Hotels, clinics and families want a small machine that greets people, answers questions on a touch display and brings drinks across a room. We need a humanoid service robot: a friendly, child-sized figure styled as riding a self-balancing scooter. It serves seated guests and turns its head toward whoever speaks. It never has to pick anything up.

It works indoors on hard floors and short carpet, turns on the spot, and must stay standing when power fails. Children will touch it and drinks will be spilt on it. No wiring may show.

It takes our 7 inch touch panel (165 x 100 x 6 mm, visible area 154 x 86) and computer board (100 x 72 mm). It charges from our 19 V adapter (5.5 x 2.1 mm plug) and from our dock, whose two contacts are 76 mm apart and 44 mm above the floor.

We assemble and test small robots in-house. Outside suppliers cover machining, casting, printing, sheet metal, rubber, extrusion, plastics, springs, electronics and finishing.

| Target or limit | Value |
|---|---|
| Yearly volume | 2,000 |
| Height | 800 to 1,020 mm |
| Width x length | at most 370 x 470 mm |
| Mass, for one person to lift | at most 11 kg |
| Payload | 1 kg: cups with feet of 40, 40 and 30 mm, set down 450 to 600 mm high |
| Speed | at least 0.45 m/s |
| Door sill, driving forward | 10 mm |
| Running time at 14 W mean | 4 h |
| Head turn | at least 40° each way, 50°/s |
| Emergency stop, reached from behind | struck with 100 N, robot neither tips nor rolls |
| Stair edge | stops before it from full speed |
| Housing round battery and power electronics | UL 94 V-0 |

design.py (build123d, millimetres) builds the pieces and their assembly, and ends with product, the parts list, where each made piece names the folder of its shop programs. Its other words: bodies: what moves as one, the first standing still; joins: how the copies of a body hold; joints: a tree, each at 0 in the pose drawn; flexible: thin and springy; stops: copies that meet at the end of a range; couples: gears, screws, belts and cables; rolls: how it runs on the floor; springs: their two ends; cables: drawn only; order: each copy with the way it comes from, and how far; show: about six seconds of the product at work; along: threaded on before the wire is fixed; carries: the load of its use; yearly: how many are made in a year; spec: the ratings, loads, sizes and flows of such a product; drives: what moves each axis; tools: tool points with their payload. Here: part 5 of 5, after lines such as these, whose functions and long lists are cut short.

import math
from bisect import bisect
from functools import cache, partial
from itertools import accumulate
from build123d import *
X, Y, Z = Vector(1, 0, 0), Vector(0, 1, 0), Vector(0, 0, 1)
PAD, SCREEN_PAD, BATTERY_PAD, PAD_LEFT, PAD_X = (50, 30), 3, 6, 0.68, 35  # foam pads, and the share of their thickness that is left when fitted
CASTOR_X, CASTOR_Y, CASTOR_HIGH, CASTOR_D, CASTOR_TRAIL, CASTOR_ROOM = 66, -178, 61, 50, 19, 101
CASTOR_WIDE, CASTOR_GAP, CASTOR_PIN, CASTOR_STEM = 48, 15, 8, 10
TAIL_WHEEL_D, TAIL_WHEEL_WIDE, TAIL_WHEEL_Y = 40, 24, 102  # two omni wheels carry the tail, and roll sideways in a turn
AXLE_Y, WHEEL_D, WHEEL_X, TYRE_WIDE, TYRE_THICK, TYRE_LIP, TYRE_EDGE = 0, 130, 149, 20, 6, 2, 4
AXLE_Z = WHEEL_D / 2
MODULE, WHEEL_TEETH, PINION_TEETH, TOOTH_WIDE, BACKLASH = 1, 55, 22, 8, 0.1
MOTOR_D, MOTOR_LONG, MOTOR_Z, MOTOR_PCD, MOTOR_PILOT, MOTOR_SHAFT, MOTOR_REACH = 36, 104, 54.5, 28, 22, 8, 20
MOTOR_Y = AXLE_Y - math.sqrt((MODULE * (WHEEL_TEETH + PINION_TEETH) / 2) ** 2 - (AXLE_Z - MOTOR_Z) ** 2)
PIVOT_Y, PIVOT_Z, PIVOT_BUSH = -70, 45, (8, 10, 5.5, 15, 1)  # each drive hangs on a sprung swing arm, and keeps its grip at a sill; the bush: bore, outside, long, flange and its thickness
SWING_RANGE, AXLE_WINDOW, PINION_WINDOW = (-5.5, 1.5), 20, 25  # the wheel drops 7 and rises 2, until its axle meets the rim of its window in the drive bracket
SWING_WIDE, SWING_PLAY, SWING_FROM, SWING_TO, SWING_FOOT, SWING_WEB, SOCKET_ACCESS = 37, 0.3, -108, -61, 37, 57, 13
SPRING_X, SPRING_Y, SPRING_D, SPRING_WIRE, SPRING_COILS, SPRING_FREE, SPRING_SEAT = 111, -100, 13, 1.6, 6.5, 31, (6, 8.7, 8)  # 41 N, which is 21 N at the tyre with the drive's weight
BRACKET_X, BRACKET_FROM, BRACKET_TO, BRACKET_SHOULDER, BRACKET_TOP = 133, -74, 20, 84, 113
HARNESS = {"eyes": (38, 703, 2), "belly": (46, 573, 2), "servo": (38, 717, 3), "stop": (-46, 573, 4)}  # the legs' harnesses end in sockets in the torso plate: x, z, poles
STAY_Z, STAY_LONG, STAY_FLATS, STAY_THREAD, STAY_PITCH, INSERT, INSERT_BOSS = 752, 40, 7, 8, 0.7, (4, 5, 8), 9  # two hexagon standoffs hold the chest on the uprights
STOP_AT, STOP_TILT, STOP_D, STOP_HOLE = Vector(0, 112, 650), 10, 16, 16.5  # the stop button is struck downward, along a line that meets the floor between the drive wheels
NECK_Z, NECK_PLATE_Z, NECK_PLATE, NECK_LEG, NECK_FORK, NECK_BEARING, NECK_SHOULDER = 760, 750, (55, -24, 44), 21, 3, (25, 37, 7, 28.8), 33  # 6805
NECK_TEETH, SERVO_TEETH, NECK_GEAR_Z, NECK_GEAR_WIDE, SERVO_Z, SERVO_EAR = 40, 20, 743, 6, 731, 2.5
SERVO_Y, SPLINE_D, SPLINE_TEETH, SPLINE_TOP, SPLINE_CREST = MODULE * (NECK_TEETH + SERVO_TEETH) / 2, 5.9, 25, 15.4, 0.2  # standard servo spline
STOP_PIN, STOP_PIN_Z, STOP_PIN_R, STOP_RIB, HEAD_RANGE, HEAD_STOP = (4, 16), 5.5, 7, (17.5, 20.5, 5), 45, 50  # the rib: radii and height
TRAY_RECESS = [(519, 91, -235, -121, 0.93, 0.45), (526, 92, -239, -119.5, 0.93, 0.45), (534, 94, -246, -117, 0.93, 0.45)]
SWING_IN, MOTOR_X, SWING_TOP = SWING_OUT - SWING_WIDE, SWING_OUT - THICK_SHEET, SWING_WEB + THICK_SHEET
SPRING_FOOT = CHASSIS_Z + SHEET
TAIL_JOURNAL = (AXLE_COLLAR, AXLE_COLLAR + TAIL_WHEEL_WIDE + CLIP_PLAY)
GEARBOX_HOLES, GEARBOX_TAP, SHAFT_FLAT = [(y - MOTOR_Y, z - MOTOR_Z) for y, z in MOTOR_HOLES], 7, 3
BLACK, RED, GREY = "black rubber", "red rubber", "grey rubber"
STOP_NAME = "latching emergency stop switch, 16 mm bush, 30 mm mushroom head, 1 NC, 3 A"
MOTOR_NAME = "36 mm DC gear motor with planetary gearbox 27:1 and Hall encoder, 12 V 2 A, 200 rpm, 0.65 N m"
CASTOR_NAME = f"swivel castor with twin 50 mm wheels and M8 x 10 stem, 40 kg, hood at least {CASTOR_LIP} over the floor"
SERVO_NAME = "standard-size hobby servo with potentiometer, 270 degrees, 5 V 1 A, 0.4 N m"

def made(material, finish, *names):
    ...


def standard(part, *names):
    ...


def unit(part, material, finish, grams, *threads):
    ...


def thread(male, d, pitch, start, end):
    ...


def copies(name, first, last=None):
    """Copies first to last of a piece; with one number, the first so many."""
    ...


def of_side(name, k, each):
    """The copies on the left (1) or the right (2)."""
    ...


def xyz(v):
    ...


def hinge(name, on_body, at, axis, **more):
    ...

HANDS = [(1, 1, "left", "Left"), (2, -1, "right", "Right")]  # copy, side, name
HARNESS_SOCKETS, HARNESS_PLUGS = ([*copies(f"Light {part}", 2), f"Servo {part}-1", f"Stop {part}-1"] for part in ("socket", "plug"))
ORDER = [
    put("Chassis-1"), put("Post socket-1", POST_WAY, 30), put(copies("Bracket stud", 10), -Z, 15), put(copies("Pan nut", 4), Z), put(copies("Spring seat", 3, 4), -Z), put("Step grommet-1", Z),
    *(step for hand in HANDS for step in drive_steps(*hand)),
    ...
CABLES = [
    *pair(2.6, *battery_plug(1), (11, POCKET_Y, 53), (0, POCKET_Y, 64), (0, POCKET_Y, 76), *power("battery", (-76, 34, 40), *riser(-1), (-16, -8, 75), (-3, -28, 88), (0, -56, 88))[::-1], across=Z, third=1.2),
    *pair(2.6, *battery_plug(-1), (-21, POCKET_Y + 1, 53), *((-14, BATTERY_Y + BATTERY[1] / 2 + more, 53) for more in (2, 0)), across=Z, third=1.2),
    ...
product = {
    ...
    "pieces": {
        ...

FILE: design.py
        **made("spring steel", "zinc steel", "Swing arm spring"),
        **made("mild steel S235", "zinc steel", "Post socket"),
        **made("free-cutting steel 11SMnPb30", "zinc steel", "Stub axle", "Swing arm pin", "Tail axle"),
        **made("steel C45", "blackened steel", "Pinion"),
        **made("stainless steel 304", "stainless steel", "Post", "Post plate"),
        **made("aluminium 6063-T6", "aluminium", "Left upright", "Right upright"),
        **made("aluminium 6061-T6", "aluminium", "Spindle", "Handlebar rod"),
        **made("aluminium 5052-H32", "aluminium", "Torso plate", "Screen bracket", "Head frame"),
        **made("aluminium 5052-H32", "black paint", "Battery hatch", "Service hatch"),
        **made("brass C360", "nickel", "Dock contact"),
        **made("FR4", "green", "Controller board", "Power board", "Eye light board", "Belly light board"),
        **standard("TAPPING 2.9x9.5", *(f"{where} screw" for where in "Hatch,Deck,Step,Board,Inner cover,Outer cover,Foot,Belly,Torso,Speaker,Collar,Servo,Face,Eye,Post,Tray,Arm".split(","))),
        "Cup screw": {"bought": "TAPPING 2.9x9.5", "material": "stainless steel 304", "finish": "stainless steel"},
        **standard("TAPPING 2.9x8", "Screen screw"),
        **standard("TAPPING 3.5x45", "Leg screw"),
        **standard("ISO7045 M3x6", *(f"{where} screw with thread lock" for where in ("Computer", "Pinion", "Frame")), "Head screw with nylon patch"),
        **standard("ISO7045 M3x8", "Motor screw with thread lock", "Gear screw with thread lock"),
        **standard("ISO7380 M4x8", "Back screw with nylon patch", "Neck screw with nylon patch", "Chest screw with nylon patch"),
        **standard("ISO7380 M4x10", "Pan screw with nylon patch"),
        **standard("ISO7380 M4x12", "Fist screw with nylon patch"),
        **standard("ISO7380 M4x16", "Shoulder screw with nylon patch"),
        **standard("ISO4762 M5x12", "Upright bolt", "Plate bolt"),
        **standard("ISO4762 M5x35", "Post bolt"),
        **standard("ISO4026 M3x4", "Set screw with thread lock"),
        **standard("ISO7040 M5", "Upright nut", "Plate nut", "Post nut"),
        **standard("ISO10511 M4", "Bracket nut", "Tag nut"),
        **standard("ISO4032 M4", "Dock nut"),
        **standard("ISO7089 M4", "Dock washer"),
        **standard("ISO4032 M8", "Castor nut with thread lock"),
        **standard("ISO4032 M6", "Axle nut with thread lock"),
        **standard("ISO4035 M8x1", "Socket nut"),
        **standard("STUD M4x15", "Bracket stud"),
        **standard("STANDOFF M6x8", "Spring seat"),
        **standard("INSERT M4x8", "Chest insert"),
        **standard("STANDOFF M3x10", "Computer standoff"),
        **standard("CLINCH M4", "Clinch nut", "Pan nut"),
        **standard("CLINCH M3", "Head nut"),
        **standard("DIN6799 6", "Axle clip"),
        **standard("ISO2338 4x16", "Stop pin"),
        **standard("BEARING 608", "Wheel bearing inner ring", "Wheel bearing outer ring"),
        **standard("BEARING 6805", "Neck bearing inner ring", "Neck bearing outer ring"),
        **standard("JACK 5.5x2.1", "Charging socket"),
        "Main switch": unit("snap-in rocker switch 21 x 15, 10 A", "pa6", "black plastic", 4),
        "Cable bush": unit("push-in rubber cable bush for a 13 mm bore, 8 long, bore 7", "rubber", BLACK, 1),
        "Post bush": unit("push-in rubber cable bush for a 25 mm tube, 8 long, bore 14", "rubber", BLACK, 2.5),
        "Cap bush": unit("rubber bush for a 12 mm bore, 9 long, bore 8", "rubber", BLACK, 0.7),
        "Plate grommet": unit("rubber grommet for a 30 mm hole, 30 x 24, 2 mm panel", "rubber", BLACK, 4.2) | {"flexible": True},
        "Cable tie": unit("cable tie 2.5 x 160, nylon, 80 N", "pa66", "natural white nylon", 0.4) | {"flexible": True},
        "Step grommet": unit("rubber grommet for a 20 mm hole, 20 x 15, 2 mm panel", "rubber", BLACK, 2) | {"flexible": True},
        "Post seal": unit("V-ring seal VA-25, nitrile", "rubber NBR", BLACK, 1.8),
        "Cup seal": unit("flat sealing washer 2.9 x 7 x 1, EPDM", "rubber EPDM", BLACK, 0.04),
        "Swing arm bush": unit("flanged plain bush 8 x 10 x 5.5, flange 15, plastic", "filled pa6 with solid lubricant", "dark grey plastic", 0.37),
        "Tail wheel": unit("omni wheel 40 x 24 with two rows of rollers, plain bore 8, 15 kg", "acetal (POM)", "black plastic", 28),
        "Dock tag": unit("solder tag M4, tail bent up 45 deg", "brass, tinned", "tinned", 0.147),
        "Battery plug": unit("MR30 three-pole plug and socket, mated, 15 A", "pa66", "yellow plastic", 3),
        **{f"{name} {part}": unit(f"{HARNESS[use][2]}-pole {kind}, 3 mm pitch, keyed, 5 A", "pa66", "black plastic", grams) for name, use in (("Light", "eyes"), ("Servo", "servo"), ("Stop", "stop"))
           for part, kind, grams in (("socket", "snap-in panel socket", 1.2), ("plug", "latching cable plug", 0.7))},
        "Rivet nut": unit("blind rivet nut M4, flat head, sheet 0.5-3, steel", "zinc steel", "zinc steel", 1.4, thread(False, 4, 0.7, (0, 0, -5.5), (0, 0, -10))),
        "Chest standoff": unit("male-female hexagon standoff M4 x 40 + 8, 7 across flats, brass", "brass", "brass", 14.4, thread(True, 4, STAY_PITCH, (0, 0, -1.5 * STAY_PITCH), (0, 0, -STAY_THREAD)),
                               thread(False, 4, STAY_PITCH, (0, 0, STAY_LONG), (0, 0, STAY_LONG - STAY_THREAD))),
        "Servo eyelet": unit("flanged brass eyelet for servo ears, 3 x 4.35, flange 7", "brass", "brass", 0.3),
        "Speaker gasket": unit("self-adhesive foam gasket for a 40 mm loudspeaker, 1.5 thick", "foam", "black", 0.1),
        "Gear motor": unit(MOTOR_NAME, "steel and zinc", "grey zinc steel", 379, *(thread(False, 3, 0.5, (*at, 0), (*at, -GEARBOX_TAP)) for at in GEARBOX_HOLES)),
        "Gear motor shaft": unit(MOTOR_NAME, "steel C45", "steel", 11),
        "Castor stem": unit(CASTOR_NAME, "zinc steel", "zinc steel", 16.1, thread(True, 8, 1.25, (0, 0, 0), (0, 0, CASTOR_STEM))),
        "Castor hood": unit(CASTOR_NAME, "pa6", "black plastic", 27.6),
        "Castor wheels": unit(CASTOR_NAME, "pa6", "black plastic", 34.6),
        "Servo": unit(SERVO_NAME, "pa6, glass-filled", "black plastic", 38.8),
        "Servo output": unit(SERVO_NAME, "brass", "brass", 1.2, thread(False, 3, 0.5, (0, 0, SPLINE_TOP), (0, 0, SPLINE_TOP - 4.8))),
        "Battery": unit("lithium-ion battery pack 3S2P 18650, 11.1 V 5.2 Ah, with protection, balancer and thermistor", "lithium-ion cells in shrink film", "blue plastic", 310),
        **{name: unit(f"self-adhesive foam pad 50 x 30 x {thick}", "foam", "black", thick / 10) for name, thick in (("Battery pad", BATTERY_PAD), ("Screen pad", SCREEN_PAD))},
        "Ultrasonic sensor": unit("ultrasonic distance sensor HC-SR04, 5 V 15 mA", "FR4 and aluminium", "black paint", 8.5),
        "Floor sensor": unit("infrared distance sensor GP2Y0D805Z0F on its carrier, 5 to 50 mm, 3.3 V 5 mA", "FR4", "black plastic", 2),
        "Edge sensor": unit("infrared time-of-flight distance sensor on its carrier, pulse-width output, to 1300 mm, 3.3 V 30 mA", "FR4", "black plastic", 2),
        "Dock receiver": unit("infrared receiver module TSOP38238, 38 kHz, 3.3 V 1 mA", "epoxy", "black plastic", 0.4),
        "Screen": unit("7 inch LCD touch panel 165 x 100, 1024 x 600, 5 V 2.5 W", "glass", "#23272b paint", 165),
        "Computer": unit("Android single-board computer 100 x 72 with Wi-Fi and amplifier, 5 V 4 W", "FR4", "green", 70),
        "Camera": unit("USB camera module 2 MP, 5 V 0.5 W", "FR4 and glass", "#8d9096 plastic", 2),
        "Microphone": unit("6 mm electret microphone, -42 dB", "aluminium", "black", 0.2),
        "Speaker": unit("40 mm square-frame loudspeaker, 4 ohm 3 W", "zinc steel", "black paint", 44),
        "Stop button": unit(STOP_NAME, "pa6", "red plastic", 11, thread(True, STOP_D, 1, (0, 0, -9.5), (0, 0, -0.5))),
        "Stop button nut": unit(STOP_NAME, "pa6", "grey plastic", 1.5, thread(False, STOP_D, 1, (0, 0, 0), (0, 0, 4))),
        "Stop button contacts": unit(STOP_NAME, "pa6", "grey plastic", 5),
    },
    "bodies": {
        "body": ["Chassis-1"],
        **{f"{side} wheel": [f"Wheel-{k}", f"Tyre-{k}", *of_side("Wheel bearing outer ring", k, 2)] for k, _, side, _ in HANDS},
        **{f"{side} pinion": [f"Gear motor shaft-{k}", f"Pinion-{k}", f"Set screw with thread lock-{k}"] for k, _, side, _ in HANDS},
        **{f"{side} castor": [f"Castor hood-{k}"] for k, _, side, _ in HANDS},
        **{f"{side} castor wheels": [f"Castor wheels-{k}"] for k, _, side, _ in HANDS},
        **{f"{side} swing arm": [f"{Side} swing arm-1", *(f"{name}-{k}" for name in ("Spring seat", "Gear motor", "Stub axle", "Axle nut with thread lock", "Axle clip")), *of_side("Swing arm bush", k, 2),
                                 *of_side("Motor screw with thread lock", k, 4), *of_side("Wheel bearing inner ring", k, 2)] for k, _, side, Side in HANDS},
        **{f"{side} tail wheel": [f"Tail wheel-{k}"] for k, _, side, _ in HANDS},
        "servo pinion": ["Servo output-1", "Servo pinion-1", "Pinion screw with thread lock-1"],
        "head": [f"{name}-1" for name in ("Spindle", "Stop pin", "Neck gear", "Neck bearing inner ring", "Head frame", "Cable bush", "Face", "Eye light board", "Cap", "Head back")]
        + [f"{Side} ear {part}-1" for *_, Side in HANDS for part in ("cover", "accent")]
        + [copy for name in ("Gear screw with thread lock", "Frame screw with thread lock", "Face screw") for copy in copies(name, 3)]
        + [copy for name in ("Eye rim", "Eye lens", "Eye screw", "Head nut", "Head screw with nylon patch") for copy in copies(name, 2)],
    },

    "joins": [
        ["Post socket-1", "Chassis-1", "weld"], ["Post plate-1", "Post-1", "weld"],
        *([copy, "Chassis-1", "press"] for copy in copies("Bracket stud", 10) + copies("Pan nut", 4) + copies("Spring seat", 3, 4)),  # self-clinching, pressed in after plating
        *([copy, f"{Side} swing arm-1", "press"] for k, _, _, Side in HANDS for copy in (f"Spring seat-{k}", *of_side("Swing arm bush", k, 2))),
        *([copy, "Torso front-1", "press"] for copy in copies("Chest insert", 2)), ["Step grommet-1", "Chassis-1", "snap"], ["Post seal-1", "Post-1", "press"],
        *([copy, "Torso plate-1", "snap"] for copy in HARNESS_SOCKETS), *([*mated, "snap"] for mated in zip(HARNESS_PLUGS, HARNESS_SOCKETS)),
        *([copy, "Head frame-1", "press"] for copy in copies("Head nut", 2)),
        ["Post bush-2", "Post plate-1", "press"], ["Plate grommet-1", "Torso plate-1", "snap"], ["Post bush-1", "Post-1", "press"],
        *([copy, f"{Side} upright-1", "tie"] for k, _, _, Side in HANDS for copy in of_side("Cable tie", k, 2)),
        *([copy, "Torso plate-1", "press"] for copy in copies("Computer standoff", 4) + copies("Clinch nut", 6)),
        *([f"Rivet nut-{k}", f"{Side} upright-1", "crimp"] for k, _, _, Side in HANDS),
        *([f"Tyre-{k}", f"Wheel-{k}", "overmould"] for k in (1, 2)),
        *([copy, f"Wheel-{k}", "press"] for k in (1, 2) for copy in of_side("Wheel bearing outer ring", k, 2)),
        *([*held, "snap"] for held in zip(copies("Axle clip", 6), (copy for name in ("Stub axle", "Swing arm pin", "Tail axle") for copy in copies(name, 2)))),
        ["Neck bearing outer ring-1", "Neck bracket-1", "press"], ["Stop pin-1", "Spindle-1", "press"], ["Cable bush-1", "Spindle-1", "press"], ["Main switch-1", "Pan-1", "snap"],
        *([copy, "Pan-1", "glue"] for copy in (*copies("Ultrasonic sensor", 4), *copies("Floor sensor", 5), *copies("Battery pad", 2), "Nose strip-1", "Tail strip-1")),
        *([copy, "Tail strip-1", "glue"] for copy in copies("Dock receiver", 2)), *([copy, "Tray bottom-1", "glue"] for copy in copies("Edge sensor", 2)), ["Speaker gasket-1", "Speaker-1", "glue"],
        ["Ultrasonic sensor-5", "Tray bottom-1", "glue"], ["Screen pad-1", "Screen bracket-1", "glue"], ["Belly lens-1", "Belly surround-1", "glue"],
        *([copy, "Torso front-1", "glue"] for copy in ("Camera-1", *copies("Microphone", 2), "Belly surround-1", "Screen-1")),
        *([copy, "Face-1", "glue"] for copy in (*copies("Eye rim", 2), *copies("Eye lens", 2), "Cap-1", "Left ear cover-1", "Right ear cover-1")),
        *([f"{Side} ear accent-1", f"{Side} ear cover-1", "glue"] for *_, Side in HANDS),
        *([bush, other, "press"] for k, _, _, Side in HANDS for bush, cap in zip(of_side("Cap bush", k, 2), (f"{Side} shoulder cap-1", f"Handle cap-{k}")) for other in (f"{Side} outer arm-1", cap)),
    ],
    "joints": [
        *(hinge(f"{side} swing arm", "body", (s * SPRING_X, PIVOT_Y, PIVOT_Z), X, range=list(SWING_RANGE), lifted=True) for _, s, side, _ in HANDS),  # a wheel drops when a sill lifts the base
        *(hinge(f"{side} wheel", f"{side} swing arm", (s * WHEEL_X, AXLE_Y, AXLE_Z), X) for _, s, side, _ in HANDS),
        *(hinge(f"{side} pinion", f"{side} swing arm", (s * MOTOR_X, MOTOR_Y, MOTOR_Z), X) for _, s, side, _ in HANDS),
        *(hinge(f"{side} castor", "body", (s * CASTOR_X, CASTOR_Y, CASTOR_HIGH), Z) for _, s, side, _ in HANDS),
        *(hinge(f"{side} castor wheels", f"{side} castor", (s * CASTOR_X, CASTOR_Y + CASTOR_TRAIL, CASTOR_D / 2), X) for _, s, side, _ in HANDS),
        *(hinge(f"{side} tail wheel", "body", (s * (BRACKET_X - sum(TAIL_JOURNAL) / 2), TAIL_WHEEL_Y, TAIL_WHEEL_D / 2), X) for _, s, side, _ in HANDS),
        hinge("head", "body", Z * NECK_Z, Z, range=[-HEAD_RANGE, HEAD_RANGE]),
        hinge("servo pinion", "body", (0, SERVO_Y, NECK_GEAR_Z), Z),
    ],
    "stops": [{"joint": f"{side} swing arm", "at": at, "between": [f"Stub axle-{k}", f"{Side} drive bracket-1"]} for k, _, side, Side in HANDS for at in SWING_RANGE],
    "springs": [{"copy": f"Swing arm spring-{k}", "from": ["body", [s * SPRING_X, SPRING_Y, SPRING_FOOT]], "to": [f"{side} swing arm", [s * SPRING_X, SPRING_Y, SWING_WEB]]} for k, s, side, _ in HANDS],
    "couples": [
        *({"follows": f"{side} pinion", "drive": f"{side} wheel", "ratio": -WHEEL_TEETH / PINION_TEETH, "between": [f"Pinion-{k}", f"Wheel-{k}"]} for k, _, side, _ in HANDS),
        {"follows": "servo pinion", "drive": "head", "ratio": -NECK_TEETH / SERVO_TEETH, "between": ["Servo pinion-1", "Neck gear-1"]},
    ],
    "drives": [
        *({"joint": f"{side} wheel", "by": [f"Gear motor-{k}", f"Gear motor shaft-{k}"], "rated": 0.9, "peak": 2.5, "speed": 456, "brake": False} for k, _, side, _ in HANDS),
        {"joint": "head", "by": ["Servo-1", "Servo output-1"], "rated": 0.25, "peak": 0.7, "speed": 60, "brake": False},
    ],
    # The castors carry its nose and the omni wheels its tail, so that it stands without balancing
    "rolls": {"along": xyz(-Y), "wheels": [[f"{side} {body}", f"{piece}-{k}"] for body, piece in (("wheel", "Tyre"), ("castor wheels", "Castor wheels"), ("tail wheel", "Tail wheel")) for k, _, side, _ in HANDS]},
    "tools": [{"on": "Tray top-1", "at": [0, -180, TRAY_RECESS[0][0]], "payload_kg": 1}],
    "carries": [{"on": ["Tray top-1"], "newtons": 10}],
    "cables": CABLES,
    "order": ORDER,
    "show": [{"light": True, "seconds": 0.5}, {"move": {"roll": 500}, "seconds": 2}, {"move": {"head": HEAD_RANGE}, "seconds": 0.9}, {"move": {"head": -HEAD_RANGE}, "seconds": 1.6},
             {"move": {"head": 0, "roll": 300}, "seconds": 1.2}],
    "spec": {"size": [332, 420, 917], "grams": 9000, "volts": 11.1, "watts": 14, "run_hours": 4},
}
